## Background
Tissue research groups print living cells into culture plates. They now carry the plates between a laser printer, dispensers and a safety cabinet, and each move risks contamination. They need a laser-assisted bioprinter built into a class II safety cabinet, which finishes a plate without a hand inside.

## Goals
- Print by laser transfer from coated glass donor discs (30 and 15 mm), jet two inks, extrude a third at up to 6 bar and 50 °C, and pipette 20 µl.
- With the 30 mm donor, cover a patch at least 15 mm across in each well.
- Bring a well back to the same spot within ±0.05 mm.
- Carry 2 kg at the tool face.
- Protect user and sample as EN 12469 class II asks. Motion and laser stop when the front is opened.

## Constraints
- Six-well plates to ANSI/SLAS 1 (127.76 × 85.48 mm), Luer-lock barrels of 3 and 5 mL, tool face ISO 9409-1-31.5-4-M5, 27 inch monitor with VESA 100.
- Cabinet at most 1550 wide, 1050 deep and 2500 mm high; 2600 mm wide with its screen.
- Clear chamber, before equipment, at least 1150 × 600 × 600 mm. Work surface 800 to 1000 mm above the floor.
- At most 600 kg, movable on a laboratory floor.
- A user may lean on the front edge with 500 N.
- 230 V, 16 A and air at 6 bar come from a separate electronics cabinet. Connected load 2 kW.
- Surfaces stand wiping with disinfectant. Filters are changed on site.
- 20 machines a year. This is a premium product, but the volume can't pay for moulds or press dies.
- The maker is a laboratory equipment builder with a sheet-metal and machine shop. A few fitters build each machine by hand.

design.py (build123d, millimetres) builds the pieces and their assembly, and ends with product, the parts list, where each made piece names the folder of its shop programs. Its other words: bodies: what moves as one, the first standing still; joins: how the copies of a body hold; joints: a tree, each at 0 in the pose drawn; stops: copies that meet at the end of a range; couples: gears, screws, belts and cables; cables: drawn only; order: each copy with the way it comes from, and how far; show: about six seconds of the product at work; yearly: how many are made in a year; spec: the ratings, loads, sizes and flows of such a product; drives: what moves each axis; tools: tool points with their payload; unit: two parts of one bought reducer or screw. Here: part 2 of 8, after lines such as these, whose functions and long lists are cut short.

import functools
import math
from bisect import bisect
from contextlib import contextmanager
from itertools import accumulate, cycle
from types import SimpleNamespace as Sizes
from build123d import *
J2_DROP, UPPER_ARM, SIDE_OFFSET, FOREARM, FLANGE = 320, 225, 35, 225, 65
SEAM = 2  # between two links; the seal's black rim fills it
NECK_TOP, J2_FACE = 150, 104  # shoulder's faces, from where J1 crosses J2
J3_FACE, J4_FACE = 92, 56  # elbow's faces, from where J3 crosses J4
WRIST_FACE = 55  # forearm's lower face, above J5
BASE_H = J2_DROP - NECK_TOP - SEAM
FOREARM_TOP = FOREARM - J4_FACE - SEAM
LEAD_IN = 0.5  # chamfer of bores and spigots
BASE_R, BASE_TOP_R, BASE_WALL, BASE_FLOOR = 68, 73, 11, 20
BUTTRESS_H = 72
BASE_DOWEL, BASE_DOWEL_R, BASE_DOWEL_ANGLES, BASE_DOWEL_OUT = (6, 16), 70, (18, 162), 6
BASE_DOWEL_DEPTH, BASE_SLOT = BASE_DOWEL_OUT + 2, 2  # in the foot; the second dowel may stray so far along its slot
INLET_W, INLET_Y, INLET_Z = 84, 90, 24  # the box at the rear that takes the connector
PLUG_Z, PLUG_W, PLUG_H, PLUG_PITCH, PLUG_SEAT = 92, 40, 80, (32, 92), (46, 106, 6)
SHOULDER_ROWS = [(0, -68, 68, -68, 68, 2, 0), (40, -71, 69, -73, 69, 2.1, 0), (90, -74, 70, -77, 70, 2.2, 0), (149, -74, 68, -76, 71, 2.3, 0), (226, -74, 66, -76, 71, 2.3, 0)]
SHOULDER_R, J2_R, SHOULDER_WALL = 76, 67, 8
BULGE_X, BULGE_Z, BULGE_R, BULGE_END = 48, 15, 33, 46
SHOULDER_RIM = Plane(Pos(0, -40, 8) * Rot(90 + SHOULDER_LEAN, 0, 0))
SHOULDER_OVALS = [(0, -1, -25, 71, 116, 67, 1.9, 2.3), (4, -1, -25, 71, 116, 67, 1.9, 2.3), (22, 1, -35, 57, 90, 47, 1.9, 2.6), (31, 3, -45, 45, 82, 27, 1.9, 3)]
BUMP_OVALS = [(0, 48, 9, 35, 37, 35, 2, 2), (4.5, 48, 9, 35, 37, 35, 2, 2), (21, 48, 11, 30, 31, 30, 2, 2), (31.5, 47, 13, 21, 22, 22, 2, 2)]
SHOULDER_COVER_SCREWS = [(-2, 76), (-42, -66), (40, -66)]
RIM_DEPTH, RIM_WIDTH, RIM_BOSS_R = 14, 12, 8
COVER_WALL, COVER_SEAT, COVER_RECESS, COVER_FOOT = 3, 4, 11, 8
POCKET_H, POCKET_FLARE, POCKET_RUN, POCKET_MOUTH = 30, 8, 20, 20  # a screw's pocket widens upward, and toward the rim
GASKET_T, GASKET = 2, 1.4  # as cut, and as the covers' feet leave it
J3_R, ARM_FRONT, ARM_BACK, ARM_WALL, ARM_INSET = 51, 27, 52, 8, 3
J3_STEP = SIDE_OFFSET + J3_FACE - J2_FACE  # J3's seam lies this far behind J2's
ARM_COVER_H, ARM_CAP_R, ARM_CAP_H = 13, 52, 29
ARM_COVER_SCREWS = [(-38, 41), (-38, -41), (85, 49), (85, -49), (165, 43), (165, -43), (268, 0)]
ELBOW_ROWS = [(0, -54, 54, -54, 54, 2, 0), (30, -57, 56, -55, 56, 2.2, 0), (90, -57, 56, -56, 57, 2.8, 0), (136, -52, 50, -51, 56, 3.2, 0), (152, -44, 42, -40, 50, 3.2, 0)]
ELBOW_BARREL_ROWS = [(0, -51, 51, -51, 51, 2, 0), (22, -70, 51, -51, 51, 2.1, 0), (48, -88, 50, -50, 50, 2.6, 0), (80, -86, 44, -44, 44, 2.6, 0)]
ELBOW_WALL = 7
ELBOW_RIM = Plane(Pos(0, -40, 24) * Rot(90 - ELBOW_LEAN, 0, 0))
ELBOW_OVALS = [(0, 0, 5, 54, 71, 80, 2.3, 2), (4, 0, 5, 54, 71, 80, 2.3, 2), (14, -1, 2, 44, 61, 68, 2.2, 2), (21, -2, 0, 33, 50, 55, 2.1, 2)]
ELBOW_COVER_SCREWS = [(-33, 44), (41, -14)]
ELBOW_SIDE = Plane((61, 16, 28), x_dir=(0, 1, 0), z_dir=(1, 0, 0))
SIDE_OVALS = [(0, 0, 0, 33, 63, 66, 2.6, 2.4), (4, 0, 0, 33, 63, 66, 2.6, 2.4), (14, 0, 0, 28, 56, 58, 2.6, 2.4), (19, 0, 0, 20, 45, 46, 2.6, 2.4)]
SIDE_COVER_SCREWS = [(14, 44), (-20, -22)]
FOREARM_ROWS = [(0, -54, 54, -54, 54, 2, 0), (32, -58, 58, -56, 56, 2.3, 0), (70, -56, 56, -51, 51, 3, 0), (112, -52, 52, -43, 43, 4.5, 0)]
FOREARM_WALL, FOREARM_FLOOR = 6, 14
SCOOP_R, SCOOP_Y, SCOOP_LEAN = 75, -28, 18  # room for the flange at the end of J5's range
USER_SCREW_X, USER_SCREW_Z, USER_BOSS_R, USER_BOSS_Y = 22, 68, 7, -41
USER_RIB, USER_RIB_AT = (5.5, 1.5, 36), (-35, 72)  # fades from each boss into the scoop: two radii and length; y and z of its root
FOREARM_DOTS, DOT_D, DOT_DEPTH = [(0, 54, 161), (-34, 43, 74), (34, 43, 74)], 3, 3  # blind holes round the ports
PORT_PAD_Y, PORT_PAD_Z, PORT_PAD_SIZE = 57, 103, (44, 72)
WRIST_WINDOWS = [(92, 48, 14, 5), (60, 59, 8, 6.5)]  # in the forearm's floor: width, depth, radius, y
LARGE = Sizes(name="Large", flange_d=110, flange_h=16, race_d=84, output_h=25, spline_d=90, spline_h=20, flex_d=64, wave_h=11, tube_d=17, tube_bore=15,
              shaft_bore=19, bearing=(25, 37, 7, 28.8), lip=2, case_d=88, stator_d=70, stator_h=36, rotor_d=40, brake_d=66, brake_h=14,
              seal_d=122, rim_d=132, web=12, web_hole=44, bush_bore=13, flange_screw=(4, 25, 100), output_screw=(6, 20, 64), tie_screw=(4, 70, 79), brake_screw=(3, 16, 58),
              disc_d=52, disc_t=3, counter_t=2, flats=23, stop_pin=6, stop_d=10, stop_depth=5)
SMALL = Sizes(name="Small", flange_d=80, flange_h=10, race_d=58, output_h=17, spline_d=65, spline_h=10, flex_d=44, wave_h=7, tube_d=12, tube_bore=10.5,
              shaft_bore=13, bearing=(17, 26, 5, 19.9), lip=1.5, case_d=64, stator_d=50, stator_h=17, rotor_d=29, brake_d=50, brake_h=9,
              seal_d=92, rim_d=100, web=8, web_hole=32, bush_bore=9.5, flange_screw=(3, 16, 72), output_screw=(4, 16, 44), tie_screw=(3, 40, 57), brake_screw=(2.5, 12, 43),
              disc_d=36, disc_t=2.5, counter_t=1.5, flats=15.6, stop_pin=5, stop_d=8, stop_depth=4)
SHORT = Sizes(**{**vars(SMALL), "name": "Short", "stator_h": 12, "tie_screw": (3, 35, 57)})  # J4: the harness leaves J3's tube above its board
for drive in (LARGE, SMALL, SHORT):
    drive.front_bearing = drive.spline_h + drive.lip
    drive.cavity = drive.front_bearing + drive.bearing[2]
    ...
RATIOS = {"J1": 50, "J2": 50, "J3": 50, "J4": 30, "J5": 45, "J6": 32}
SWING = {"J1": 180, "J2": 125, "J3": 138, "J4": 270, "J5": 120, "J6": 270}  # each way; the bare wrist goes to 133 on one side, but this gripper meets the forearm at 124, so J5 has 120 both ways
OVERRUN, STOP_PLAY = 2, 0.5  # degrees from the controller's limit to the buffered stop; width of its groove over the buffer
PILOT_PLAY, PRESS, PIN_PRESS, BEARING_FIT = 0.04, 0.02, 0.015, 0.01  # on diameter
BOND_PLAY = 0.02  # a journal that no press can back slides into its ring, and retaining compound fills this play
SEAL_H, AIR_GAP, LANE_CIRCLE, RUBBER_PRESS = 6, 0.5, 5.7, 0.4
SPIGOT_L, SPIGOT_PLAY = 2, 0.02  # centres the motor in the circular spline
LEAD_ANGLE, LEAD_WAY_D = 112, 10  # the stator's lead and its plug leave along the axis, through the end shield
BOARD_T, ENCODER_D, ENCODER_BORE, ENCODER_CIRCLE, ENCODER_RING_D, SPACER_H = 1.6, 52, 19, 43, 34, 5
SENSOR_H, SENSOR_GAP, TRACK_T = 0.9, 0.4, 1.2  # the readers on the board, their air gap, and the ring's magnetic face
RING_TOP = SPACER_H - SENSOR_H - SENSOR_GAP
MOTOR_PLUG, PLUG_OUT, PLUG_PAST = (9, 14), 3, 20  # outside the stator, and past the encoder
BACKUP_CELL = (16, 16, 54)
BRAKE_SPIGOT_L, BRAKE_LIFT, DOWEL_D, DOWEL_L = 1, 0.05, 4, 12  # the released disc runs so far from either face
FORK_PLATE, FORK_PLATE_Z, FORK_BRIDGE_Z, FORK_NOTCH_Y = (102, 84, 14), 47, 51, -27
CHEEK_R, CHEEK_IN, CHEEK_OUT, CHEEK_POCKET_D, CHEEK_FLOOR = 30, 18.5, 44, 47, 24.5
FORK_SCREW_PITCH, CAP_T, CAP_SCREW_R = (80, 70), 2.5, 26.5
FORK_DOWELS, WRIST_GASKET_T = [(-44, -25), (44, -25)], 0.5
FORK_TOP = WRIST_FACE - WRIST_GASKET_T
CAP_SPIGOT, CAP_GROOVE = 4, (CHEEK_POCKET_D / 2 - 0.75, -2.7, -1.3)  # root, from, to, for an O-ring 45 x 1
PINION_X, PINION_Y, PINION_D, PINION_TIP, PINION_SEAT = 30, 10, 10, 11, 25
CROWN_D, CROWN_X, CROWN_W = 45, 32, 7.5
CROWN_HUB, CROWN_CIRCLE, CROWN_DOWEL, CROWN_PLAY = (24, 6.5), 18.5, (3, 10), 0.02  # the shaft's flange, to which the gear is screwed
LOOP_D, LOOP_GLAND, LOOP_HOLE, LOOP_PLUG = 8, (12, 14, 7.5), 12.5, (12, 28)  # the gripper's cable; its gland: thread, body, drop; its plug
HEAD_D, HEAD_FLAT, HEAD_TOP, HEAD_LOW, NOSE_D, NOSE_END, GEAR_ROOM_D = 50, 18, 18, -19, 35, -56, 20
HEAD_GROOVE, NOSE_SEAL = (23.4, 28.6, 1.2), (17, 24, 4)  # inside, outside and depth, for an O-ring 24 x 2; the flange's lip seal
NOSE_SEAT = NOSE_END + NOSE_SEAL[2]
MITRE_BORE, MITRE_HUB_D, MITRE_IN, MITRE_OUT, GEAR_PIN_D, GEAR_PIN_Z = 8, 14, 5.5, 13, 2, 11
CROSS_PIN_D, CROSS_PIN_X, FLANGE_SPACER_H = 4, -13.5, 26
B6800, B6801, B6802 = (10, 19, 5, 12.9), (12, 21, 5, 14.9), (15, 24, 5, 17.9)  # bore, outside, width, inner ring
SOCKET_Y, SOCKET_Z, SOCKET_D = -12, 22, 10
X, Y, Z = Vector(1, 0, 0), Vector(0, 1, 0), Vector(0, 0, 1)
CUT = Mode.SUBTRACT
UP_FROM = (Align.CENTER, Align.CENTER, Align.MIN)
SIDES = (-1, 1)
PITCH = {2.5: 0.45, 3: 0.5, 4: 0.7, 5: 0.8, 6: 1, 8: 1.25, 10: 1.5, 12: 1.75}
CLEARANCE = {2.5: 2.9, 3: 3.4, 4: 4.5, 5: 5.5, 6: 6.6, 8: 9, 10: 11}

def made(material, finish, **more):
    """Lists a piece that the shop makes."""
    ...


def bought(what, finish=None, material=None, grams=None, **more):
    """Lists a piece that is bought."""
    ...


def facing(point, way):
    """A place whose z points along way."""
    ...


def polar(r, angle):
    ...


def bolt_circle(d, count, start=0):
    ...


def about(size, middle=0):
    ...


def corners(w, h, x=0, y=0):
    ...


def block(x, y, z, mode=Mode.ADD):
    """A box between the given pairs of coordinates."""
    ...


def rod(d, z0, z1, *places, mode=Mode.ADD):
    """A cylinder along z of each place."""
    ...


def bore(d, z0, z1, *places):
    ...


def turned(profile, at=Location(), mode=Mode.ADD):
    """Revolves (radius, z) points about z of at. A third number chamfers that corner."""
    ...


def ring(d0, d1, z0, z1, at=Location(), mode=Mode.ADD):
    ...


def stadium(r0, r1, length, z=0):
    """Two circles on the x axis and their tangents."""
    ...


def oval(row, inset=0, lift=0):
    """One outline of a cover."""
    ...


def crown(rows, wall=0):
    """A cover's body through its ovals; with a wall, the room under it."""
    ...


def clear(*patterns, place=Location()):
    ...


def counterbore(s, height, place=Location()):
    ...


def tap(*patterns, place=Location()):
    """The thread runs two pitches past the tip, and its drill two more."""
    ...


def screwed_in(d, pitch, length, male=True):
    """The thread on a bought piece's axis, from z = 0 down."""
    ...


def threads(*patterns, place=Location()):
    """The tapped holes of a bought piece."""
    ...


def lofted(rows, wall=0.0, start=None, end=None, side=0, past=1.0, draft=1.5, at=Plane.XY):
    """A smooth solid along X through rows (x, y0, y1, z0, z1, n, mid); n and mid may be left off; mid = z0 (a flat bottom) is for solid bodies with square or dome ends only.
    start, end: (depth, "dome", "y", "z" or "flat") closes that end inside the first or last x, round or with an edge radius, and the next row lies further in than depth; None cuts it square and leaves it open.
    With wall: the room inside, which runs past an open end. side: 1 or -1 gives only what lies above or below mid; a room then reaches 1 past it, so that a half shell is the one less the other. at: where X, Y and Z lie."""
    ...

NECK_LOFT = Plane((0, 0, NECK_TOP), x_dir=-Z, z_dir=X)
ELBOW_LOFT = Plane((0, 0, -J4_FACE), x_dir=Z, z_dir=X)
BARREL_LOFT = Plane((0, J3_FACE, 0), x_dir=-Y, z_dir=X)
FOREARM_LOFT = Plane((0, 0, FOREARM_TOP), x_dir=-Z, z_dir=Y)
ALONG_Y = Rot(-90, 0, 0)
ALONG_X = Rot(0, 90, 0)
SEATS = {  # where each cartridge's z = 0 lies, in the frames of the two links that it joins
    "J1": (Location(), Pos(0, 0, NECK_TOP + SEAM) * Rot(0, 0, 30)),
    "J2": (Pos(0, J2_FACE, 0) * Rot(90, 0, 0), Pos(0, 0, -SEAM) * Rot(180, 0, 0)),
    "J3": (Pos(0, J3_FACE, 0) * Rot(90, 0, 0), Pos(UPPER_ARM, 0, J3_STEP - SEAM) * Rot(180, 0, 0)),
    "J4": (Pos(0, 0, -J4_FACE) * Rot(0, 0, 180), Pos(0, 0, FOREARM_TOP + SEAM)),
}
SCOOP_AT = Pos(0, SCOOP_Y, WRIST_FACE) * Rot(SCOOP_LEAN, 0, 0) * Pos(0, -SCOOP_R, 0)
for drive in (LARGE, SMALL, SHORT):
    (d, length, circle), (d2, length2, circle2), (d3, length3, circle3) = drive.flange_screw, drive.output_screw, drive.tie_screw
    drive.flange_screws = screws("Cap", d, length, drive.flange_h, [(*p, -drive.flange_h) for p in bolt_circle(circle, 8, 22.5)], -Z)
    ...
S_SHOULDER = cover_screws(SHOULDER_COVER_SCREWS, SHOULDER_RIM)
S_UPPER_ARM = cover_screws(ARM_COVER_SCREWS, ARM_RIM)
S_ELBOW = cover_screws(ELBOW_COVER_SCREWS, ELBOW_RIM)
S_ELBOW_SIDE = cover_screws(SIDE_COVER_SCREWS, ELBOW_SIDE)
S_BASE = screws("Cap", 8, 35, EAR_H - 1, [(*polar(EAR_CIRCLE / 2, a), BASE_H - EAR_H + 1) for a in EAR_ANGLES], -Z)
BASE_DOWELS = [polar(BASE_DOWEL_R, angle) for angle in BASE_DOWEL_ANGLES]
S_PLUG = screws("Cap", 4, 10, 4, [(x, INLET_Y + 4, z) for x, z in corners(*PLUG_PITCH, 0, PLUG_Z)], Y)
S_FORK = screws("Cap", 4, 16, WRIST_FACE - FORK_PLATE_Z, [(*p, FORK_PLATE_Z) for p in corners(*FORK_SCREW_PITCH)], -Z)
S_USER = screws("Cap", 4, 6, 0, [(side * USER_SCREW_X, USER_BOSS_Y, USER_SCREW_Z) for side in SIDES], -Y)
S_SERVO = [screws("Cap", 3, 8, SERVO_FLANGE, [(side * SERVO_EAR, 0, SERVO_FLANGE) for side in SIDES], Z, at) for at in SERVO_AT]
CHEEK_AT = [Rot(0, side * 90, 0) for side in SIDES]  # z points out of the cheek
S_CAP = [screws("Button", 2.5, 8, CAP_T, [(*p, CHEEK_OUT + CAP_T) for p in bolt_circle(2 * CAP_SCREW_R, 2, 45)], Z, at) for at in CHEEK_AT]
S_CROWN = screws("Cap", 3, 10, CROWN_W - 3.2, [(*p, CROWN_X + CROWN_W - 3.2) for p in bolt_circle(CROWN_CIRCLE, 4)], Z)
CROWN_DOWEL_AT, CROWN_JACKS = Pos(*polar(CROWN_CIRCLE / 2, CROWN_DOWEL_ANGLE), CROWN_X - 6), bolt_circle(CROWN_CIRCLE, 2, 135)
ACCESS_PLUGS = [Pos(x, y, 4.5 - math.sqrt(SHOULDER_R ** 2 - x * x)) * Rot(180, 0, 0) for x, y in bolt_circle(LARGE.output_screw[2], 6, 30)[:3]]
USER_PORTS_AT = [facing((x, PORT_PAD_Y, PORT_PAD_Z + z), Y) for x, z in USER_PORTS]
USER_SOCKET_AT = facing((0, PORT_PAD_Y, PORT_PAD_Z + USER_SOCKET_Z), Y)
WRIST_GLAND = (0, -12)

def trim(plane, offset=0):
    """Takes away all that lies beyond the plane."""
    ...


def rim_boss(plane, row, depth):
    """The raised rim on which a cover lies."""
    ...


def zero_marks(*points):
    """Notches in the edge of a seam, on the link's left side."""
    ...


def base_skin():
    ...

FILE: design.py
@functools.cache
def shoulder_skin():
    with BuildPart() as part:
        add(lofted(SHOULDER_ROWS, end=(SHOULDER_R, "y"), at=NECK_LOFT))
        turned([(0, 0), (J2_R + 1, 0), (J2_R + 2, 40), (J2_R, J2_FACE), (0, J2_FACE)], ALONG_Y)
        turned([(0, -60), (BULGE_R, -60), (BULGE_R, BULGE_END - 14), (BULGE_R - 14, BULGE_END + 4), (0, BULGE_END + 4)], Pos(BULGE_X, 0, BULGE_Z) * ALONG_Y)
        trim(SHOULDER_RIM)
        rim_boss(SHOULDER_RIM, SHOULDER_OVALS[0], 26)
        rim_boss(SHOULDER_RIM, BUMP_OVALS[0], 10)
        zero_marks((-BASE_R, 0, NECK_TOP), (-J2_R, J2_FACE, 0))
    return part.part


@functools.cache
def upper_arm_skin():
    with BuildPart() as part:
        r0, r1 = J2_R - ARM_INSET, J3_R - ARM_INSET
        add(Solid.make_loft([stadium(r0 - 2, r1 - 2, UPPER_ARM, ARM_FRONT), stadium(r0, r1, UPPER_ARM, ARM_BACK)], ruled=True))
        fillet(part.faces().sort_by(Axis.Z)[0].edges(), 10)
        turned([(0, 0), (J2_R - 1, 0), (J2_R + 0.5, ARM_BACK), (0, ARM_BACK)])
        turned([(0, J3_STEP), (J3_R, J3_STEP), (J3_R + 1, ARM_BACK), (0, ARM_BACK)], Pos(UPPER_ARM, 0, 0))
    return part.part


@functools.cache
def elbow_skin():
    with BuildPart() as part:
        add(lofted(ELBOW_ROWS, at=ELBOW_LOFT))
        add(lofted(ELBOW_BARREL_ROWS, at=BARREL_LOFT))
        trim(ELBOW_RIM)
        rim_boss(ELBOW_RIM, ELBOW_OVALS[0], 24)
        for side in SIDES:  # draft on the end, both ways from the parting
            trim(Plane(Pos(0, 0, ELBOW_ROWS[-1][0] - J4_FACE - 0.1) * Rot(0, side * 1.5, 0)))
        add(ELBOW_SIDE * Solid.make_loft([oval(SIDE_OVALS[0], -3, -40), oval(SIDE_OVALS[0], -0.5)], ruled=True))
        zero_marks((ELBOW_ROWS[0][3], 0, -J4_FACE), (-J3_R, J3_FACE, 0))
    return part.part


@functools.cache
def forearm_skin():
    with BuildPart() as part:
        add(lofted(FOREARM_ROWS, at=FOREARM_LOFT))
        bore(2 * SCOOP_R, -40, 140, SCOOP_AT)
        with Locations(*[facing((side * USER_SCREW_X, USER_BOSS_Y, USER_SCREW_Z), Y) for side in SIDES]):
            Cone(USER_BOSS_R, USER_BOSS_R + 3, 14, align=UP_FROM)
        with Locations(*[Pos(side * USER_SCREW_X, *USER_RIB_AT) * Rot(SCOOP_LEAN - 3, 0, 0) for side in SIDES]):
            Cone(*USER_RIB, align=UP_FROM)
        for y, grow in ((PORT_PAD_Y - 24, 8), (PORT_PAD_Y, 0)):
            with BuildSketch(Plane.XZ.offset(-y)):
                with Locations((0, PORT_PAD_Z)):
                    SlotOverall(PORT_PAD_SIZE[1] + grow, PORT_PAD_SIZE[0] + grow, rotation=90)
        loft()
    return part.part


# ================================================================ Arm: cored rooms
def opening(rows, points, inset=RIM_WIDTH):
    """The window under a cover, round the bosses of its screws."""
    with BuildSketch() as window:
        add(Face(oval(rows[0], inset)))
        with Locations(*points):
            Circle(RIM_BOSS_R, mode=CUT)
    return window.sketch


@functools.cache
def base_room():
    with BuildPart() as part:
        turned([(0, BASE_FLOOR), (BASE_R - BASE_WALL, BASE_FLOOR, 4), (BASE_TOP_R - BASE_WALL, BASE_H + 1), (0, BASE_H + 1)])
        with BuildSketch(Plane.XY.offset(INLET_Z + BASE_WALL)):
            with Locations((0, INLET_Y - BASE_WALL - 25)):
                RectangleRounded(INLET_W - 2 * BASE_WALL, 50, 6)
        extrude(amount=BASE_H + 1 - INLET_Z - BASE_WALL)
    return part.part


@functools.cache
def shoulder_room():
    with BuildPart() as part:
        add(lofted(SHOULDER_ROWS, SHOULDER_WALL, end=(SHOULDER_R, "y"), at=NECK_LOFT))
        turned([(0, 5), (J2_R - SHOULDER_WALL, 5), (J2_R - SHOULDER_WALL, J2_FACE - LARGE.spline_h, 4), (0, J2_FACE - LARGE.spline_h)], ALONG_Y)
        turned([(0, -50), (BULGE_R - SHOULDER_WALL, -50), (BULGE_R - SHOULDER_WALL, BULGE_END - 6, 10), (0, BULGE_END - 6)], Pos(BULGE_X, 0, BULGE_Z) * ALONG_Y)
        trim(Plane.XY, NECK_TOP + SEAM + LARGE.web_face)
        trim(SHOULDER_RIM, -RIM_DEPTH)
        extrude(SHOULDER_RIM.offset(1) * opening(SHOULDER_OVALS, SHOULDER_COVER_SCREWS), -RIM_DEPTH - 6)
    return part.part


def arm_outline(inset, z=0):
    return stadium(J2_R - ARM_INSET - inset, J3_R - ARM_INSET - inset, UPPER_ARM, z)


def arm_window():
    with BuildSketch() as window:
        add(Face(arm_outline(ARM_WALL)))
        with Locations(*ARM_COVER_SCREWS):
            Circle(RIM_BOSS_R, mode=CUT)
        fillet(window.vertices().filter_by(lambda v: any(math.dist((v.X, v.Y), p) < RIM_BOSS_R + 0.1 for p in ARM_COVER_SCREWS)), 6)
    return window.sketch


@functools.cache
def upper_arm_room():
    floor = -SEAM - LARGE.web_face
    with BuildPart() as part:
        extrude(Plane.XY.offset(floor) * arm_window(), ARM_BACK + 1 - floor)
        bore(2 * J3_R + 4, 0, J3_STEP - SEAM - SMALL.web_face, (UPPER_ARM, 0))
    return part.part


@functools.cache
def elbow_room():
    with BuildPart() as part:
        add(lofted(ELBOW_ROWS, ELBOW_WALL, at=ELBOW_LOFT))
        add(lofted(ELBOW_BARREL_ROWS, ELBOW_WALL, at=BARREL_LOFT))
        block((-80, 80), (-80, J3_FACE - SMALL.spline_h - 1), (SMALL.spline_h + 1 - J4_FACE, ELBOW_ROWS[-1][0] - J4_FACE - ELBOW_WALL), Mode.INTERSECT)
        trim(ELBOW_RIM, -RIM_DEPTH)
        extrude(ELBOW_RIM.offset(1) * opening(ELBOW_OVALS, ELBOW_COVER_SCREWS), -RIM_DEPTH - 6)
        extrude(ELBOW_SIDE.offset(1) * opening(SIDE_OVALS, SIDE_COVER_SCREWS), -RIM_DEPTH - 14)
    return part.part


def wrist_window(inset=0):
    with BuildSketch() as window:
        for w, h, r, y in WRIST_WINDOWS:
            with Locations((0, y)):
                RectangleRounded(w - 2 * inset, h - 2 * inset, r - inset)
    return window.sketch


@functools.cache
def forearm_room():
    with BuildPart() as part:
        add(lofted(FOREARM_ROWS, FOREARM_WALL, at=FOREARM_LOFT))
        bore(2 * (SCOOP_R + FOREARM_WALL), -40, 140, SCOOP_AT)
        block((-80, 80), (-80, 80), (WRIST_FACE + FOREARM_FLOOR, FOREARM_TOP + SEAM + SMALL.web_face), Mode.INTERSECT)
        extrude(Plane.XY.offset(WRIST_FACE - 1) * wrist_window(), FOREARM_FLOOR + 4)
    return part.part


# ================================================================ Arm: links
def motor_seat(drive, at):
    """Takes the cartridge: a pilot bore, and the threads of its flange."""
    r = (drive.spline_d + PILOT_PLAY) / 2
    turned([(0, -1), (r + LEAD_IN, -1), (r + LEAD_IN, 0), (r, LEAD_IN), (r, drive.spline_h + 3), (0, drive.spline_h + 3)], at, CUT)
    tap(drive.flange_screws, place=at.inverse())


def output_socket(drive, at):
    """Sits on the reducer's output: seal seat, relief, pilot, cable hole, screws and dowel."""
    seal, relief, pilot = drive.seal_d / 2, drive.flange_d / 2 + 2, (drive.race_d + PILOT_PLAY) / 2
    seal_floor, relief_floor = -SEAM - SEAL_H, drive.relief_floor
    turned([(0, 0), (seal + LEAD_IN, 0), (seal + LEAD_IN, -SEAM), (seal, -SEAM - LEAD_IN), (seal, seal_floor), (relief, seal_floor), (relief, relief_floor), (pilot, relief_floor, LEAD_IN),
            (pilot, -drive.output_h), (drive.web_hole / 2, -drive.output_h), (drive.web_hole / 2, drive.web_face - 1), (0, drive.web_face - 1)], at, CUT)
    clear(drive.output_screws, place=at.inverse())
    bore(DOWEL_D - PIN_PRESS, DOWEL_L / 2 - drive.web - 1, DOWEL_L, at * drive.dowel)


def stop_track(drive, joint):
    """The arc on which the stop pin runs, in the frame of the output's socket."""
    reach = SWING[joint] + OVERRUN
    return Edge.make_three_point_arc(*[polar(drive.flange_screw[2] / 2, 90 + angle) for angle in (-reach, 0, reach)])


def stop_groove(drive, joint):
    """Its ends stop the joint if the controller or the brake doesn't"""
    with BuildSketch() as groove:
        SlotArc(stop_track(drive, joint), drive.stop_d + STOP_PLAY)
    return SEATS[joint][1] * Pos(0, 0, drive.relief_floor) * groove.sketch


def base_slot():
    """One dowel places the foot; the other only clocks it, in a slot that points at the first"""
    with BuildSketch(Plane.XY.offset(BASE_H)) as slot:
        with Locations(BASE_DOWELS[1]):
            SlotCenterToCenter(BASE_SLOT, BASE_DOWEL[0] + PRESS)
    return slot.sketch


CASTING = ("aluminium A356", "#f1f2f0 paint")


@made(*CASTING)
def make_arm_base():
    with BuildPart() as part:
        add(base_skin())
        add(base_room(), mode=CUT)
        motor_seat(LARGE, SEATS["J1"][0])
        clear(S_BASE)
        counterbore(S_BASE, BUTTRESS_H)
        bore(BASE_DOWEL[0] + PRESS, BASE_H - BASE_DOWEL_DEPTH, BASE_H, BASE_DOWELS[0])
        extrude(base_slot(), -BASE_DOWEL_DEPTH, mode=CUT)
        with BuildSketch(Plane.XZ.offset(-INLET_Y)):
            with Locations((0, PLUG_Z)):
                RectangleRounded(PLUG_W - 10, PLUG_H - 10, 6)
        extrude(amount=BASE_WALL + 1, mode=CUT)
        with BuildSketch(Plane.XZ.offset(-INLET_Y)):  # spot face
            with Locations((0, PLUG_Z)):
                RectangleRounded(*PLUG_SEAT)
        extrude(amount=-5, mode=CUT)
        tap(S_PLUG)
    return part.part


@made(*CASTING)
def make_shoulder():
    with BuildPart() as part:
        add(shoulder_skin())
        add(shoulder_room(), mode=CUT)
        output_socket(LARGE, SEATS["J1"][1])
        motor_seat(LARGE, SEATS["J2"][0])
        tap(S_SHOULDER)
        bore(10, -14, 0, *ACCESS_PLUGS)  # a straight driver reaches J1's rear screws
        bore(13, 0, 20, *ACCESS_PLUGS)
    return part.part


@made(*CASTING)
def make_upper_arm():
    with BuildPart() as part:
        add(upper_arm_skin())
        add(upper_arm_room(), mode=CUT)
        output_socket(LARGE, SEATS["J2"][1])
        output_socket(SMALL, SEATS["J3"][1])
        for drive, joint in ((LARGE, "J2"), (SMALL, "J3")):
            extrude(stop_groove(drive, joint), drive.stop_depth, dir=Z, mode=CUT)
        tap(S_UPPER_ARM)
    return part.part


@made(*CASTING)
def make_elbow():
    with BuildPart() as part:
        add(elbow_skin())
        add(elbow_room(), mode=CUT)
        motor_seat(SMALL, SEATS["J3"][0])
        motor_seat(SMALL, SEATS["J4"][0])
        tap(S_ELBOW, S_ELBOW_SIDE)
    return part.part


@made(*CASTING)
def make_forearm():
    with BuildPart() as part:
        add(forearm_skin())
        add(forearm_room(), mode=CUT)
        output_socket(SMALL, SEATS["J4"][1])
        tap(S_FORK, S_USER)
        bore(DOWEL_D + PRESS, WRIST_FACE, WRIST_FACE + DOWEL_L / 2 + 2, *FORK_DOWELS)
        bore(5, -16, 1, *USER_PORTS_AT)
        bore(SOCKET_D, -16, 1, USER_SOCKET_AT)
        bore(DOT_D, -DOT_DEPTH, 4, *[facing(p, Y) for p in FOREARM_DOTS])
    return part.part


def screw_pocket(point, middle, wall=0):
    """It runs out at the rim, away from the cover's middle; with a wall, the shell round it."""
    r0, r1 = COVER_RECESS / 2 + wall, POCKET_MOUTH / 2 + wall
    floor, top = stadium(r0, r1, POCKET_RUN, 0 if wall else COVER_SEAT), stadium(r0 + POCKET_FLARE, r1 + POCKET_FLARE, POCKET_RUN, COVER_SEAT + POCKET_H)
    outward = math.degrees(math.atan2(point[1] - middle[1], point[0] - middle[0]))
    return Pos(*point) * Rot(0, 0, outward) * Solid.make_loft([floor, top], ruled=True)


def screwed_cover(outside, inside, points, spine=(0, 0)):
    """A shell with a pocket and a foot for each screw. spine: from where to where along x its middle runs."""
    middles = [(min(max(x, spine[0]), spine[1]), 0) for x, y in points]
    with BuildPart() as part:
        add(outside)
        add(inside - [screw_pocket(p, middle, COVER_WALL + 1) for p, middle in zip(points, middles)], mode=CUT)
        add([screw_pocket(p, middle) for p, middle in zip(points, middles)], mode=CUT)
        rod(COVER_FOOT, -GASKET, 0, *points)
        bore(CLEARANCE[4], -GASKET, COVER_SEAT, *points)
    return part.part


COVER = ("PA12", "#f1f2f0 paint")


@made(*COVER)
def make_shoulder_cover():
    return screwed_cover(crown(SHOULDER_OVALS) + crown(BUMP_OVALS), crown(SHOULDER_OVALS, COVER_WALL) + crown(BUMP_OVALS, COVER_WALL), SHOULDER_COVER_SCREWS)


@made(*COVER)
def make_elbow_cover():
    return screwed_cover(crown(ELBOW_OVALS), crown(ELBOW_OVALS, COVER_WALL), ELBOW_COVER_SCREWS)


@made(*COVER)
def make_elbow_side_cover():
    return screwed_cover(crown(SIDE_OVALS), crown(SIDE_OVALS, COVER_WALL), SIDE_COVER_SCREWS)


@made(*COVER)
def make_upper_arm_cover():
    shells = []
    for wall in (0, COVER_WALL):
        with BuildPart() as shell:
            add(Solid.make_loft([arm_outline(wall, -wall), arm_outline(wall + 1, 5), arm_outline(wall + 7, ARM_COVER_H - wall)], ruled=True))
            turned([(0, 4), (ARM_CAP_R + 2 - wall, 4), (ARM_CAP_R - wall, ARM_CAP_H - wall, 4), (0, ARM_CAP_H - wall)])
        shells.append(shell.part)
    return screwed_cover(*shells, ARM_COVER_SCREWS, (0, UPPER_ARM))


def gasket(outlines, window, points):
    with BuildPart() as part:
        with BuildSketch():
            for outline in outlines:
                add(Face(outline))
            add(window, mode=CUT)
            with Locations(*points):
                Circle(COVER_FOOT / 2 + 0.3, mode=CUT)
        extrude(amount=GASKET_T)
    return part.part


SPONGE = ("foam", "light grey rubber")  # closed-cell silicone


@made(*SPONGE)
def make_shoulder_gasket():
    return gasket([oval(SHOULDER_OVALS[0]), oval(BUMP_OVALS[0])], opening(SHOULDER_OVALS, SHOULDER_COVER_SCREWS), SHOULDER_COVER_SCREWS)


@made(*SPONGE)
def make_upper_arm_gasket():
    return gasket([arm_outline(0)], arm_window(), ARM_COVER_SCREWS)


@made(*SPONGE)
def make_elbow_gasket():
    return gasket([oval(ELBOW_OVALS[0])], opening(ELBOW_OVALS, ELBOW_COVER_SCREWS), ELBOW_COVER_SCREWS)


@made(*SPONGE)
def make_elbow_side_gasket():
    return gasket([oval(SIDE_OVALS[0])], opening(SIDE_OVALS, SIDE_COVER_SCREWS), SIDE_COVER_SCREWS)


def revolved(profile):
    with BuildPart() as part:
        turned(profile)
    return part.part


def plain_ring(d0, d1, z0, z1):
    return revolved([(d0 / 2, z0), (d1 / 2, z0), (d1 / 2, z1), (d0 / 2, z1)])


@bought("push-in blanking plug for a 10 mm hole", "#f1f2f0 plastic", "silicone", 1)
def make_access_plug():
    r = (10 + 2 * RUBBER_PRESS) / 2
    return revolved([(0, -5), (r, -5, 0.8), (r, 0), (6.3, 0), (6.3, 2, 0.5), (0, 2)])


@bought("elbow cable gland M12 x 1.5, clamps 4 to 8 mm, IP68", "black plastic", "PA6", 6, threads=screwed_in(LOOP_GLAND[0], 1.5, -8))
def make_loop_gland():  # grips the gripper's cable in its braid, under the fork's bridge
    thread, body, drop = LOOP_GLAND
    outlet = facing((0, 0, -drop), -Y)
    with BuildPart() as part:
        turned([(0, -drop), (body / 2 - 1, -drop), (body / 2 - 1, -2), (body / 2 + 1, -2), (body / 2 + 1, 0), (thread / 2, 0), (thread / 2, 8, LEAD_IN), (0, 8)])
        turned([(0, -body / 2), (body / 2, -body / 2, 3), (body / 2, body, 1.5), (0, body)], outlet)
        bore(LOOP_D, -LOOP_D / 2, body, outlet)
        bore(LOOP_D - 1, -drop, 8)
    return part.part


@bought("lock nut M12 x 1.5", "nickel", "brass C360", 2, threads=screwed_in(LOOP_GLAND[0], 1.5, -3, male=False))
def make_gland_nut():
    return thin_nut(LOOP_GLAND[0], 15, 3)


@bought("8-pole keyed push-pull plug 24 V 2 A, with cord grip for 8 mm", "black plastic", "PA6", 9)
def make_loop_plug():
    d, length = LOOP_PLUG
    return revolved([(0, 1), (4, 1, 0.3), (4, 6), (d / 2, 6, LEAD_IN), (d / 2, length - 8), (LOOP_D / 2 + 1, length), (0, length)])


def cable_bush(drive):
    """Keeps the harness off the tube's edge, and lets it turn."""
    return plain_ring(drive.bush_bore, drive.web_hole + 2 * RUBBER_PRESS, -drive.output_h - 5.5, -drive.output_h - 0.5)


def inline_plug():
    d, length = MOTOR_PLUG
    return revolved([(0, -length / 2), (d / 2 - 0.5, -length / 2, 0.5), (d / 2 - 0.5, 0), (d / 2, 0), (d / 2, length / 2, 0.5), (0, length / 2)])


@bought("keyed inline connector, plug and socket, 4 poles 400 V 8 A", "black plastic", "PA6 V0", 3)
def make_motor_plug():
    return inline_plug()


@bought("keyed inline connector, plug and socket, 6 poles 30 V 2 A", "grey plastic", "PA6 V0", 3)
def make_bus_plug():  # a pole for each core of the bus; it doesn't mate with the 48 V plug beside it
    return inline_plug()


@bought("lithium primary cell 3.6 V AA with protection diode and keyed lead, in a self-adhesive clip", "black plastic", "ABS", 22)
def make_backup_cell():  # keeps the encoders' turn counters going with the power off
    with BuildPart() as part:
        Box(*BACKUP_CELL, align=(Align.MAX, Align.CENTER, Align.CENTER))
    return part.part


@bought("blanking plug M5", "#f1f2f0 plastic", "PA6", 2, threads=screwed_in(5, PITCH[5], 6))
def make_user_port():  # the printer uses no air at the wrist; the lines behind these ports are left out
    return revolved([(0, -6), (2.5, -6), (2.5, 0), (5, 0), (5, 4, 1), (1.5, 4), (1.5, 2), (0, 2)])


@bought("8-pole keyed panel socket 24 V 2 A, M10", "nickel", "brass C360", 9, threads=screwed_in(SOCKET_D, 1.5, 6))
def make_tool_socket():
    return revolved([(0, -6), (SOCKET_D / 2, -6), (SOCKET_D / 2, 0), (7.5, 0), (7.5, 3, 0.5), (5.5, 3), (5.5, 6), (4, 6), (4, 1), (0, 1)])


@bought("heavy-duty keyed connector, bulkhead half, 72 poles 16 A", "light grey paint", "aluminium A380", 260)
def make_arm_socket():
    with BuildPart() as part:
        with BuildSketch(Plane.XZ):
            RectangleRounded(PLUG_W + 4, PLUG_PITCH[1] + 12, 5)
        extrude(amount=-4)
        with BuildSketch(Plane.XZ):
            RectangleRounded(PLUG_W, PLUG_H, 5)
        extrude(amount=-22)
        clear(S_PLUG, place=Pos(0, INLET_Y, PLUG_Z))
    return part.part


@bought("heavy-duty keyed connector, hood with side gland and latch, 72 poles 16 A", "light grey paint", "aluminium A380", 340)
def make_arm_plug():
    with BuildPart() as part:
        with BuildSketch(Plane.XZ.offset(-14)):
            RectangleRounded(PLUG_W + 6, PLUG_H + 3, 7)
        extrude(amount=-48)
        with BuildSketch(Plane.XZ):
            RectangleRounded(PLUG_W, PLUG_H, 5)
        extrude(amount=-22, mode=CUT)
        turned([(0, 20), (15, 20), (15, 28), (18, 28), (18, 40, 3), (0, 40)], Pos(0, 42, -22) * ALONG_X)
        block((-PLUG_W / 2 - 5, PLUG_W / 2 + 5), (24, 66), (18, 46))  # latch
    return part.part

# ================================================================ Arm: drive cartridges
def bearing_outer(drive):
    r, mid = drive.race_d / 2 + 0.1, -drive.flange_h / 2
    with BuildPart() as part:
        turned([(r, -drive.flange_h), (drive.flange_d / 2, -drive.flange_h, LEAD_IN), (drive.flange_d / 2, 0), (r, 0), (r, mid + 2.5), (r + 2.5, mid), (r, mid - 2.5)])
        clear(drive.flange_screws)
        bore(drive.stop_pin - PIN_PRESS, 0, drive.flange_h, drive.stop)
    return part.part


def joint_stop(drive):
    """A hardened pin in the bearing's outer ring, with a buffer bonded on it."""
    r, buffer, low = drive.stop_pin / 2, drive.stop_d / 2, drive.relief_floor + drive.flange_h - drive.stop_depth + 0.5
    return revolved([(0, low), (buffer, low, LEAD_IN), (buffer, 0), (r, 0), (r, drive.flange_h - 1, 0.3), (0, drive.flange_h - 1)])


def bearing_inner(drive):
    r, mid = drive.race_d / 2, -drive.flange_h / 2
    with BuildPart() as part:
        turned([(drive.tube_d / 2, -drive.output_h), (r, -drive.output_h, LEAD_IN), (r, mid - 2.4), (r + 2.4, mid), (r, mid + 2.4), (r, -3), (drive.tube_d / 2, -3)])  # with its rollers
        tap(drive.output_screws)
        bore(DOWEL_D + PRESS, 0, DOWEL_L + 1, drive.dowel)  # the link's dowel slides in
    return part.part


def flexspline(drive):
    r, hub = drive.flex_d / 2, drive.tube_d / 2 + 1
    return revolved([(hub, -3), (hub + 6, -3), (hub + 6, -2), (r, -2), (r, drive.spline_h - 1), (r - 0.8, drive.spline_h - 1), (r - 0.8, -1.2), (hub + 6, -1.2), (hub + 6, 0), (hub, 0)])


def circular_spline(drive):
    with BuildPart() as part:
        turned([(drive.flex_d / 2 + 0.1, 0), (drive.spline_d / 2, 0), (drive.spline_d / 2, drive.spline_h, LEAD_IN), (drive.flex_d / 2 + 0.1, drive.spline_h)])
        bore(drive.pilot_d, drive.spline_h - SPIGOT_L - 0.2, drive.spline_h)
        tap(drive.tie_screws)
    return part.part


def wave_generator(drive):
    return plain_ring(drive.bearing[0] + PILOT_PLAY, drive.flex_d - 1.8, drive.spline_h - 1 - drive.wave_h, drive.spline_h - 1)


def motor_housing(drive):
    seat, stator, r = (drive.bearing[1] - BEARING_FIT) / 2, drive.stator_d / 2 + PRESS, drive.case_d / 2
    spigot, hollow, nose = (drive.pilot_d - SPIGOT_PLAY) / 2, drive.flex_d / 2 + 0.6, drive.spline_h - SPIGOT_L
    with BuildPart() as part:
        turned([(seat - 1.5, drive.spline_h), (hollow, drive.spline_h), (hollow, nose), (spigot, nose, 0.3), (spigot, drive.spline_h), (r, drive.spline_h, LEAD_IN), (r, drive.shield, LEAD_IN),
                (stator, drive.shield, LEAD_IN), (stator, drive.stator), (stator - 1, drive.stator), (stator - 1, drive.cavity), (seat, drive.cavity, 0.3), (seat, drive.front_bearing), (seat - 1.5, drive.front_bearing)])
        clear(drive.tie_screws)
    return part.part


def end_shield(drive):
    seat, spigot, r = (drive.bearing[1] - BEARING_FIT) / 2, drive.stator_d / 2, drive.case_d / 2
    nose = drive.shield - drive.lip + 0.3
    with BuildPart() as part:
        turned([(seat - 1.5, drive.brake), (r, drive.brake, LEAD_IN), (r, drive.shield), (spigot, drive.shield), (spigot, nose, 0.3), (seat, nose, 0.3), (seat, drive.brake - drive.lip), (seat - 1.5, drive.brake - drive.lip)])
        clear(drive.tie_screws)
        bore(drive.brake_screws.d, nose, drive.brake, *bolt_circle(drive.brake_screw[2], 3, 30))
        bore(LEAD_WAY_D, nose, drive.brake, polar(spigot, LEAD_ANGLE))
    return part.part


def rotor_shaft(drive):
    r, collar, hole = (drive.bearing[0] + BEARING_FIT) / 2, drive.bearing[3] / 2 - 0.4, drive.shaft_bore / 2
    start, end = drive.spline_h - 1 - drive.wave_h, drive.encoder + RING_TOP - TRACK_T
    with BuildPart() as part:
        turned([(hole, start), (r, start, LEAD_IN), (r, drive.cavity), (collar, drive.cavity), (collar, drive.shield), (r, drive.shield), (r, end, LEAD_IN), (hole, end)])
        for side in SIDES:  # the brake's disc floats on these flats
            block((side * drive.flats / 2, side * collar), about(2 * r), (drive.brake, end), CUT)
    return part.part


def cable_tube(drive):
    return revolved([(drive.tube_bore / 2, -drive.output_h), ((drive.tube_d + PRESS) / 2, -drive.output_h, 0.3), ((drive.tube_d + PRESS) / 2, drive.tail, 0.3), (drive.tube_bore / 2, drive.tail)])


def stator(drive):
    r, hole, z0, z1 = drive.stator_d / 2, drive.rotor_d / 2 + AIR_GAP, drive.stator, drive.stator + drive.stator_h
    return revolved([(hole, z0), (r, z0), (r, z1 - 4), (r - 1.5, z1 - 4), (r - 1.5, z1, 1), (hole + 1, z1, 1), (hole + 1, z1 - 4), (hole, z1 - 4)])


def magnet_rotor(drive):
    return plain_ring(drive.bearing[3] - 0.8 + 2 * PRESS, drive.rotor_d, drive.stator + 1, drive.stator + drive.stator_h - 4)


def brake_magnet(drive):
    """A closed unit: its springs clamp the disc between its armature and its own steel counter plate, whose spigot centres it in the end shield."""
    hole, spigot, r = drive.bearing[0] / 2 + 0.5, (drive.bearing[1] - BEARING_FIT - PILOT_PLAY) / 2 - 1.5, drive.brake_d / 2
    with BuildPart() as part:
        turned([(hole, drive.brake - BRAKE_SPIGOT_L), (spigot, drive.brake - BRAKE_SPIGOT_L, 0.3), (spigot, drive.brake), (r, drive.brake), (r, drive.encoder, 0.3), (hole, drive.encoder)])
        bore(drive.disc_d + 1, drive.brake + drive.counter_t, drive.brake + drive.counter_t + drive.disc_t + 2 * BRAKE_LIFT)
        clear(drive.brake_screws)
        counterbore(drive.brake_screws, 4)
        tap(drive.board_screws)
    return part.part


def brake_disc(drive):
    """Lined on both faces. It slides on the shaft's flats, so that no thrust reaches the bearings."""
    with BuildPart() as part:
        with BuildSketch(Plane.XY.offset(drive.brake + drive.counter_t + BRAKE_LIFT)):
            Circle(drive.disc_d / 2)
            add(Circle(drive.bearing[0] / 2 + PILOT_PLAY, mode=Mode.PRIVATE) & Rectangle(drive.flats + PILOT_PLAY, drive.disc_d, mode=Mode.PRIVATE), mode=CUT)
        extrude(amount=drive.disc_t)
    return part.part


def encoder_ring(drive):
    """It seats on the shaft's end, which sets the air gap."""
    seat, hole, top = (drive.bearing[0] + PILOT_PLAY) / 2, drive.shaft_bore / 2, drive.encoder + RING_TOP
    return revolved([(seat, drive.encoder + 0.3), (ENCODER_RING_D / 2, drive.encoder + 0.3), (ENCODER_RING_D / 2, top), (hole, top), (hole, top - TRACK_T), (seat, top - TRACK_T)])


def lip_seal(drive):
    shaft, seat, low = drive.flange_d / 2, drive.seal_d / 2, -SEAM - SEAL_H
    return revolved([(shaft + 2.5, low), (seat, low, 0.4), (seat, -SEAM), (drive.rim_d / 2, -SEAM), (drive.rim_d / 2, -0.3), (shaft + 1.5, -0.3), (shaft, -4), (shaft, -5), (shaft + 2.5, -3.5)])


def bearing_ring(sizes, outer):
    d, outside, width, inner = sizes
    seat, race = (outside / 2, inner / 2 + 0.1) if outer else (d / 2, inner / 2)
    return revolved([(seat, 0, 0.3), (race, 0), (race, width), (seat, width, 0.3)])


@made("FR4", "green")
def make_encoder_board():
    with BuildPart() as part:
        with BuildSketch():
            Circle(ENCODER_D / 2)
            Circle(ENCODER_BORE / 2, mode=CUT)
            with Locations(*bolt_circle(ENCODER_CIRCLE, 3, 90)):
                Circle(3.2 / 2, mode=CUT)
        extrude(amount=BOARD_T)
    return part.part


@bought("round spacer 5 x 3.2 x 5", "brass", "brass C360", 0.5)
def make_spacer():
    return plain_ring(3.2, 5, 0, SPACER_H)


LARGE_REDUCER = f"hollow strain wave reducer size 25, high-torque series, {RATIOS['J1']}:1, 51 N m rated, 127 N m peak, 5600 rpm, with crossed roller bearing"
LARGE_MOTOR = "frameless brushless motor 70 x 36, 320 V 400 W 1.27 N m at 3000 rpm, 5000 rpm at most"
LARGE_BRAKE = "spring-applied brake 24 V 2.5 N m 8 W, with counter plate and floating disc"


@bought(LARGE_REDUCER, "steel", "bearing steel 100Cr6", 470)
def make_large_output_bearing_outer_ring():
    return bearing_outer(LARGE)


@bought(LARGE_REDUCER, "steel", "bearing steel 100Cr6", 620, threads=threads(LARGE.output_screws))
def make_large_output_bearing_inner_ring():
    return bearing_inner(LARGE)


@bought(LARGE_REDUCER, "blackened steel", "alloy steel 42CrMo4", 55)
def make_large_flexspline():
    return flexspline(LARGE)


@bought(LARGE_REDUCER, "blackened steel", "ductile iron", 480, threads=threads(LARGE.tie_screws))
def make_large_circular_spline():
    return circular_spline(LARGE)


@bought(LARGE_REDUCER, "steel", "bearing steel 100Cr6", 210)
def make_large_wave_generator():
    return wave_generator(LARGE)


@bought(LARGE_MOTOR, "copper", "copper", 560)
def make_large_stator():
    return stator(LARGE)


@bought(LARGE_MOTOR, "nickel", "steel C45", 150)
def make_large_rotor():
    return magnet_rotor(LARGE)


@bought(LARGE_BRAKE, "zinc steel", "steel C45", 240, threads=threads(LARGE.board_screws))
def make_large_brake():
    return brake_magnet(LARGE)


@bought(LARGE_BRAKE, "blackened steel", "steel C45", 25)
def make_large_brake_disc():
    return brake_disc(LARGE)


@bought("magnetic nonius ring 34, 32 and 31 pole pairs, on a hub for a 25 mm shaft", "black", "steel C45", 8)
def make_large_encoder_ring():
    return encoder_ring(LARGE)


@bought("FKM lip seal with rim, 110 x 122 x 6", "black rubber", "rubber FKM", 22)
def make_large_lip_seal():
    return lip_seal(LARGE)


@bought("slit guide grommet for a 44 mm hole", "black rubber", "rubber EPDM", 9)
def make_large_cable_bush():
    return cable_bush(LARGE)


@bought("hardened stop pin 6 mm with bonded polyurethane buffer 10 mm", "steel", "bearing steel 100Cr6", 6)
def make_large_joint_stop():
    return joint_stop(LARGE)


@made("aluminium 6061-T6", "aluminium")
def make_large_motor_housing():
    return motor_housing(LARGE)


@made("aluminium 6061-T6", "aluminium")
def make_large_end_shield():
    return end_shield(LARGE)


@made("stainless steel 303", "stainless steel")
def make_large_rotor_shaft():
    return rotor_shaft(LARGE)


@made("aluminium 6061-T6", "aluminium")
def make_large_cable_tube():
    return cable_tube(LARGE)


SMALL_REDUCER = f"hollow strain wave reducer size 17, high-torque series, {RATIOS['J3']}:1, 21 N m rated, 44 N m peak, 7300 rpm, with crossed roller bearing"
SMALL_MOTOR = "frameless brushless motor 50 x 17, 320 V 150 W 0.48 N m at 3000 rpm, 6000 rpm at most"
SMALL_BRAKE = "spring-applied brake 24 V 0.7 N m 5 W, with counter plate and floating disc"


@bought(SMALL_REDUCER, "steel", "bearing steel 100Cr6", 170)
def make_small_output_bearing_outer_ring():
    return bearing_outer(SMALL)


@bought(SMALL_REDUCER, "steel", "bearing steel 100Cr6", 240, threads=threads(SMALL.output_screws))
def make_small_output_bearing_inner_ring():
    return bearing_inner(SMALL)


@bought(SMALL_REDUCER, "blackened steel", "alloy steel 42CrMo4", 30)
def make_small_flexspline():
    return flexspline(SMALL)


@bought(SMALL_REDUCER, "blackened steel", "ductile iron", 120, threads=threads(SMALL.tie_screws))
def make_small_circular_spline():
    return circular_spline(SMALL)


@bought(SMALL_REDUCER, "steel", "bearing steel 100Cr6", 65)
def make_small_wave_generator():
    return wave_generator(SMALL)


@bought(SMALL_MOTOR, "copper", "copper", 135)
def make_small_stator():
    return stator(SMALL)


@bought(SMALL_MOTOR, "nickel", "steel C45", 35)
def make_small_rotor():
    return magnet_rotor(SMALL)


@bought(SMALL_BRAKE, "zinc steel", "steel C45", 95, threads=threads(SMALL.board_screws))
def make_small_brake():
    return brake_magnet(SMALL)


@bought(SMALL_BRAKE, "blackened steel", "steel C45", 11)
def make_small_brake_disc():
    return brake_disc(SMALL)


@bought("magnetic nonius ring 34, 32 and 31 pole pairs, on a hub for a 17 mm shaft", "black", "steel C45", 14)
def make_small_encoder_ring():
    return encoder_ring(SMALL)


@bought("FKM lip seal with rim, 80 x 92 x 6", "black rubber", "rubber FKM", 14)
def make_small_lip_seal():
    return lip_seal(SMALL)


@bought("slit guide grommet for a 32 mm hole", "black rubber", "rubber EPDM", 5)
def make_small_cable_bush():
    return cable_bush(SMALL)


@bought("hardened stop pin 5 mm with bonded polyurethane buffer 8 mm", "steel", "bearing steel 100Cr6", 3)
def make_small_joint_stop():
    return joint_stop(SMALL)


@made("aluminium 6061-T6", "aluminium")
def make_small_motor_housing():
    return motor_housing(SMALL)


@made("aluminium 6061-T6", "aluminium")
def make_small_end_shield():
    return end_shield(SMALL)


@made("stainless steel 303", "stainless steel")
def make_small_rotor_shaft():
    return rotor_shaft(SMALL)


@made("aluminium 6061-T6", "aluminium")
def make_small_cable_tube():
    return cable_tube(SMALL)


SHORT_REDUCER = f"hollow strain wave reducer size 17, {RATIOS['J4']}:1, 8.8 N m rated, 16 N m peak, 7300 rpm, with crossed roller bearing"
SHORT_MOTOR = "frameless brushless motor 50 x 12, 320 V 85 W 0.27 N m at 3000 rpm, 6000 rpm at most"


@bought(SHORT_REDUCER, "steel", "bearing steel 100Cr6", 170)
def make_short_output_bearing_outer_ring():
    return bearing_outer(SHORT)


@bought(SHORT_REDUCER, "steel", "bearing steel 100Cr6", 240, threads=threads(SHORT.output_screws))
def make_short_output_bearing_inner_ring():
    return bearing_inner(SHORT)


@bought(SHORT_REDUCER, "blackened steel", "alloy steel 42CrMo4", 30)
def make_short_flexspline():
    return flexspline(SHORT)


@bought(SHORT_REDUCER, "blackened steel", "ductile iron", 120, threads=threads(SHORT.tie_screws))
def make_short_circular_spline():
    return circular_spline(SHORT)


@bought(SHORT_REDUCER, "steel", "bearing steel 100Cr6", 65)
def make_short_wave_generator():
    return wave_generator(SHORT)


@bought(SHORT_MOTOR, "copper", "copper", 90)
def make_short_stator():
    return stator(SHORT)


@bought(SHORT_MOTOR, "nickel", "steel C45", 21)
def make_short_rotor():
    return magnet_rotor(SHORT)


@made("aluminium 6061-T6", "aluminium")
def make_short_motor_housing():
    return motor_housing(SHORT)


@made("stainless steel 303", "stainless steel")
def make_short_rotor_shaft():
    return rotor_shaft(SHORT)


@made("aluminium 6061-T6", "aluminium")
def make_short_cable_tube():
    return cable_tube(SHORT)


@bought("BEARING 6805")
def make_bearing_6805_outer():
    return bearing_ring(LARGE.bearing, outer=True)


@bought("BEARING 6805")
def make_bearing_6805_inner():
    return bearing_ring(LARGE.bearing, outer=False)


@bought("BEARING 6803")
def make_bearing_6803_outer():
    return bearing_ring(SMALL.bearing, outer=True)


@bought("BEARING 6803")
def make_bearing_6803_inner():
    return bearing_ring(SMALL.bearing, outer=False)


@bought("BEARING 6800")
def make_bearing_6800_outer():
    return bearing_ring(B6800, outer=True)


@bought("BEARING 6800")
def make_bearing_6800_inner():
    return bearing_ring(B6800, outer=False)


PINION_BEARING = "angular contact ball bearing 71800, 10 x 19 x 5, 25 degrees"


@bought(PINION_BEARING, "steel", "bearing steel 100Cr6", 3)
def make_bearing_71800_outer():
    return bearing_ring(B6800, outer=True)


@bought(PINION_BEARING, "steel", "bearing steel 100Cr6", 2)
def make_bearing_71800_inner():
    return bearing_ring(B6800, outer=False)


@bought("BEARING 6801")
def make_bearing_6801_outer():
    return bearing_ring(B6801, outer=True)


@bought("BEARING 6801")
def make_bearing_6801_inner():
    return bearing_ring(B6801, outer=False)


@bought("BEARING 6802")
def make_bearing_6802_outer():
    return bearing_ring(B6802, outer=True)


@bought("BEARING 6802")
def make_bearing_6802_inner():
    return bearing_ring(B6802, outer=False)


# ================================================================ Wrist
POLISHED = ("stainless steel 304", "polished stainless steel")
BRIGHT = ("stainless steel 303", "stainless steel")
CHEEK_SEATS = (CHEEK_IN + B6801[2], CHEEK_FLOOR)  # where they end; the right one runs through, for the boring bar and for the idler with its gear
GEAR_PIN_AT = Pos(0, -MITRE_HUB_D / 2, GEAR_PIN_Z) * ALONG_Y
NOSE_SCREW_AT = facing((0, B6802[1] / 2 - 0.03 + 5, NOSE_SEAT + B6802[2] + FLANGE_SPACER_H / 2), Y)


def fork_notch():
    """The flange swings into it."""
    with BuildSketch() as notch:
        with Locations((0, FORK_NOTCH_Y - 20)):
            RectangleRounded(2 * CHEEK_IN, 40, 10)
    return notch.sketch


@made(*POLISHED)
def make_wrist_fork():
    pocket = CHEEK_POCKET_D / 2
    with BuildPart() as part:
        with BuildSketch(Plane.XY.offset(FORK_PLATE_Z)):
            RectangleRounded(*FORK_PLATE)
        extrude(amount=FORK_TOP - FORK_PLATE_Z)
        with BuildSketch(Plane.YZ):
            Circle(CHEEK_R)
            Rectangle(2 * CHEEK_R, FORK_PLATE_Z, align=(Align.CENTER, Align.MIN))
        extrude(amount=CHEEK_OUT, both=True)
        block((-CHEEK_IN, CHEEK_IN), (-60, 60), (-60, FORK_BRIDGE_Z), CUT)
        extrude(Plane.XY.offset(FORK_PLATE_Z) * fork_notch(), FORK_TOP, mode=CUT)
        for at, end in zip(CHEEK_AT, CHEEK_SEATS):  # gear room and bearing seat
            bore(B6801[1] - 2, 0, CHEEK_FLOOR, at)
            bore(B6801[1] - BEARING_FIT, 0, end, at)
            turned([(0, CHEEK_FLOOR), (pocket, CHEEK_FLOOR), (pocket, CHEEK_OUT - LEAD_IN), (pocket + LEAD_IN, CHEEK_OUT), (0, CHEEK_OUT)], at, CUT)
        pinions = [(side * PINION_X, PINION_Y) for side in SIDES]
        bore(B6800[1] - BEARING_FIT, PINION_SEAT, FORK_TOP, *pinions)
        bore(B6800[3] + 1.1, PINION_TIP, PINION_SEAT, *pinions)
        bore(LOOP_HOLE, FORK_PLATE_Z, FORK_TOP, WRIST_GLAND)
        bore(DOWEL_D - PIN_PRESS, WRIST_FACE - DOWEL_L / 2, FORK_TOP, *FORK_DOWELS)
        clear(S_FORK)
        tap(*S_SERVO, *S_CAP)
    return part.part


@made("card", "dark grey plastic")
def make_wrist_gasket():  # oil-proof fibre jointing
    with BuildPart() as part:
        with BuildSketch():
            RectangleRounded(*FORK_PLATE)
            add(fork_notch(), mode=CUT)
            add(wrist_window(), mode=CUT)
            with Locations(*corners(*FORK_SCREW_PITCH), *FORK_DOWELS):
                Circle(CLEARANCE[4] / 2, mode=CUT)
        extrude(amount=WRIST_GASKET_T)
    return part.part


@made(*POLISHED)
def make_wrist_cap():
    """It seals the gear room, and carries the outer bearing of the crown gear's shaft."""
    spigot, seat, floor, (root, z0, z1) = (CHEEK_POCKET_D - SPIGOT_PLAY) / 2, (B6800[1] - BEARING_FIT) / 2, B6800[2] - CAP_SPIGOT, CAP_GROOVE
    with BuildPart() as part:
        turned([(0, floor + 0.4), (seat - 2, floor + 0.4), (seat - 2, floor), (seat, floor), (seat, -CAP_SPIGOT, 0.3), (spigot, -CAP_SPIGOT, 0.3), (spigot, z0), (root, z0), (root, z1), (spigot, z1),
                (spigot, 0), (CHEEK_R, 0), (CHEEK_R, CAP_T, LEAD_IN), (0, CAP_T)])
        clear(S_CAP[0], place=CHEEK_AT[0] * Pos(0, 0, CHEEK_OUT))
    return part.part


def o_ring(middle, cord):
    with BuildPart() as part:
        Torus(middle, cord / 2)
    return part.part


@bought("ORING 45x1", "black rubber", "rubber FKM")
def make_cap_seal():
    return o_ring((CAP_GROOVE[0] + CHEEK_POCKET_D / 2) / 2, 1)


@bought("ORING 24x2", "black rubber", "rubber FKM")
def make_cheek_seal():  # greased; it slides on the cheek's inner face
    return o_ring(sum(HEAD_GROOVE[:2]) / 4, 2)


@bought("FKM lip seal 17 x 24 x 4", "black rubber", "rubber FKM", 1.5)
def make_flange_seal():
    shaft, seat, h = NOSE_SEAL[0] / 2, NOSE_SEAL[1] / 2, NOSE_SEAL[2] - 0.3
    return revolved([(shaft + 0.8, 0), (seat, 0), (seat, h, 0.3), (seat - 1, h), (seat - 1, 1), (shaft + 1.3, 1), (shaft + 1, 3), (shaft, 3), (shaft, 2.2)])


@made(*POLISHED)
def make_wrist_head():
    seat, seat_floor = (B6802[1] - BEARING_FIT) / 2, NOSE_SEAT + 2 * B6802[2] + FLANGE_SPACER_H
    with BuildPart() as part:
        turned([(0, HEAD_TOP), (HEAD_D / 2, HEAD_TOP, 6), (HEAD_D / 2, HEAD_LOW), (NOSE_D / 2, HEAD_LOW - 4), (NOSE_D / 2, NOSE_END, LEAD_IN), (seat, NOSE_END, 0.3), (seat, seat_floor),
                (GEAR_ROOM_D / 2, seat_floor), (GEAR_ROOM_D / 2, GEAR_ROOM_D / 2), (0, GEAR_ROOM_D / 2)])
        for side in SIDES:
            block((side * HEAD_FLAT, side * 30), (-30, 30), (-30, 30), CUT)
        for at in CHEEK_AT:
            ring(*HEAD_GROOVE[:2], HEAD_FLAT - HEAD_GROOVE[2], HEAD_FLAT, at, CUT)
        bore(B6801[0], 0, HEAD_FLAT, CHEEK_AT[0])  # trunnion
        bore(B6801[1] - BEARING_FIT, MITRE_OUT, HEAD_FLAT, CHEEK_AT[1])
        bore(GEAR_ROOM_D - 2, 0, MITRE_OUT, CHEEK_AT[1])
        bore(CROSS_PIN_D - PIN_PRESS, -30, 30, Pos(CROSS_PIN_X, 0, 0) * ALONG_Y)
        bore(4, -7, 2, NOSE_SCREW_AT)
    return part.part


def stub_shaft(nose):
    """The nose runs on as the journal in the cheek; then come a collar, the crown gear's flange and pilot, and a journal in the cap."""
    r, collar, journal, shoulder = (B6801[0] + BEARING_FIT) / 2, B6801[3] / 2 - 0.2, (B6800[0] - BOND_PLAY) / 2, CHEEK_OUT - CAP_SPIGOT
    rim, back = CROWN_HUB[0] / 2, CROWN_X - CROWN_HUB[1]
    turned([*nose, (nose[-1][0], CHEEK_SEATS[0]), (collar, CHEEK_SEATS[0]), (collar, back), (rim, back, 0.3), (rim, CROWN_X), (r, CROWN_X), (r, shoulder, 0.3),
            (journal, shoulder), (journal, shoulder + B6800[2], LEAD_IN), (0, shoulder + B6800[2])])
    bore(S_CROWN.d, back, CROWN_X, *bolt_circle(CROWN_CIRCLE, 4))
    bore(CROWN_DOWEL[0] - PIN_PRESS, -1, CROWN_HUB[1], CROWN_DOWEL_AT)


@made(*BRIGHT)
def make_wrist_trunnion():
    with BuildPart() as part:
        stub_shaft([(0, GEAR_ROOM_D / 2), ((B6801[0] - BOND_PLAY) / 2, GEAR_ROOM_D / 2, LEAD_IN)])
        bore(CROSS_PIN_D, -10, 10, Pos(0, 0, -CROSS_PIN_X) * ALONG_Y)
    return part.part


@made(*BRIGHT)
def make_idler_shaft():
    pin = (MITRE_BORE + PRESS) / 2
    with BuildPart() as part:
        stub_shaft([(0, MITRE_IN), (pin, MITRE_IN, LEAD_IN), (pin, MITRE_OUT), ((B6801[0] + BEARING_FIT) / 2, MITRE_OUT, LEAD_IN)])
        bore(GEAR_PIN_D, 0, MITRE_HUB_D, GEAR_PIN_AT)
    return part.part
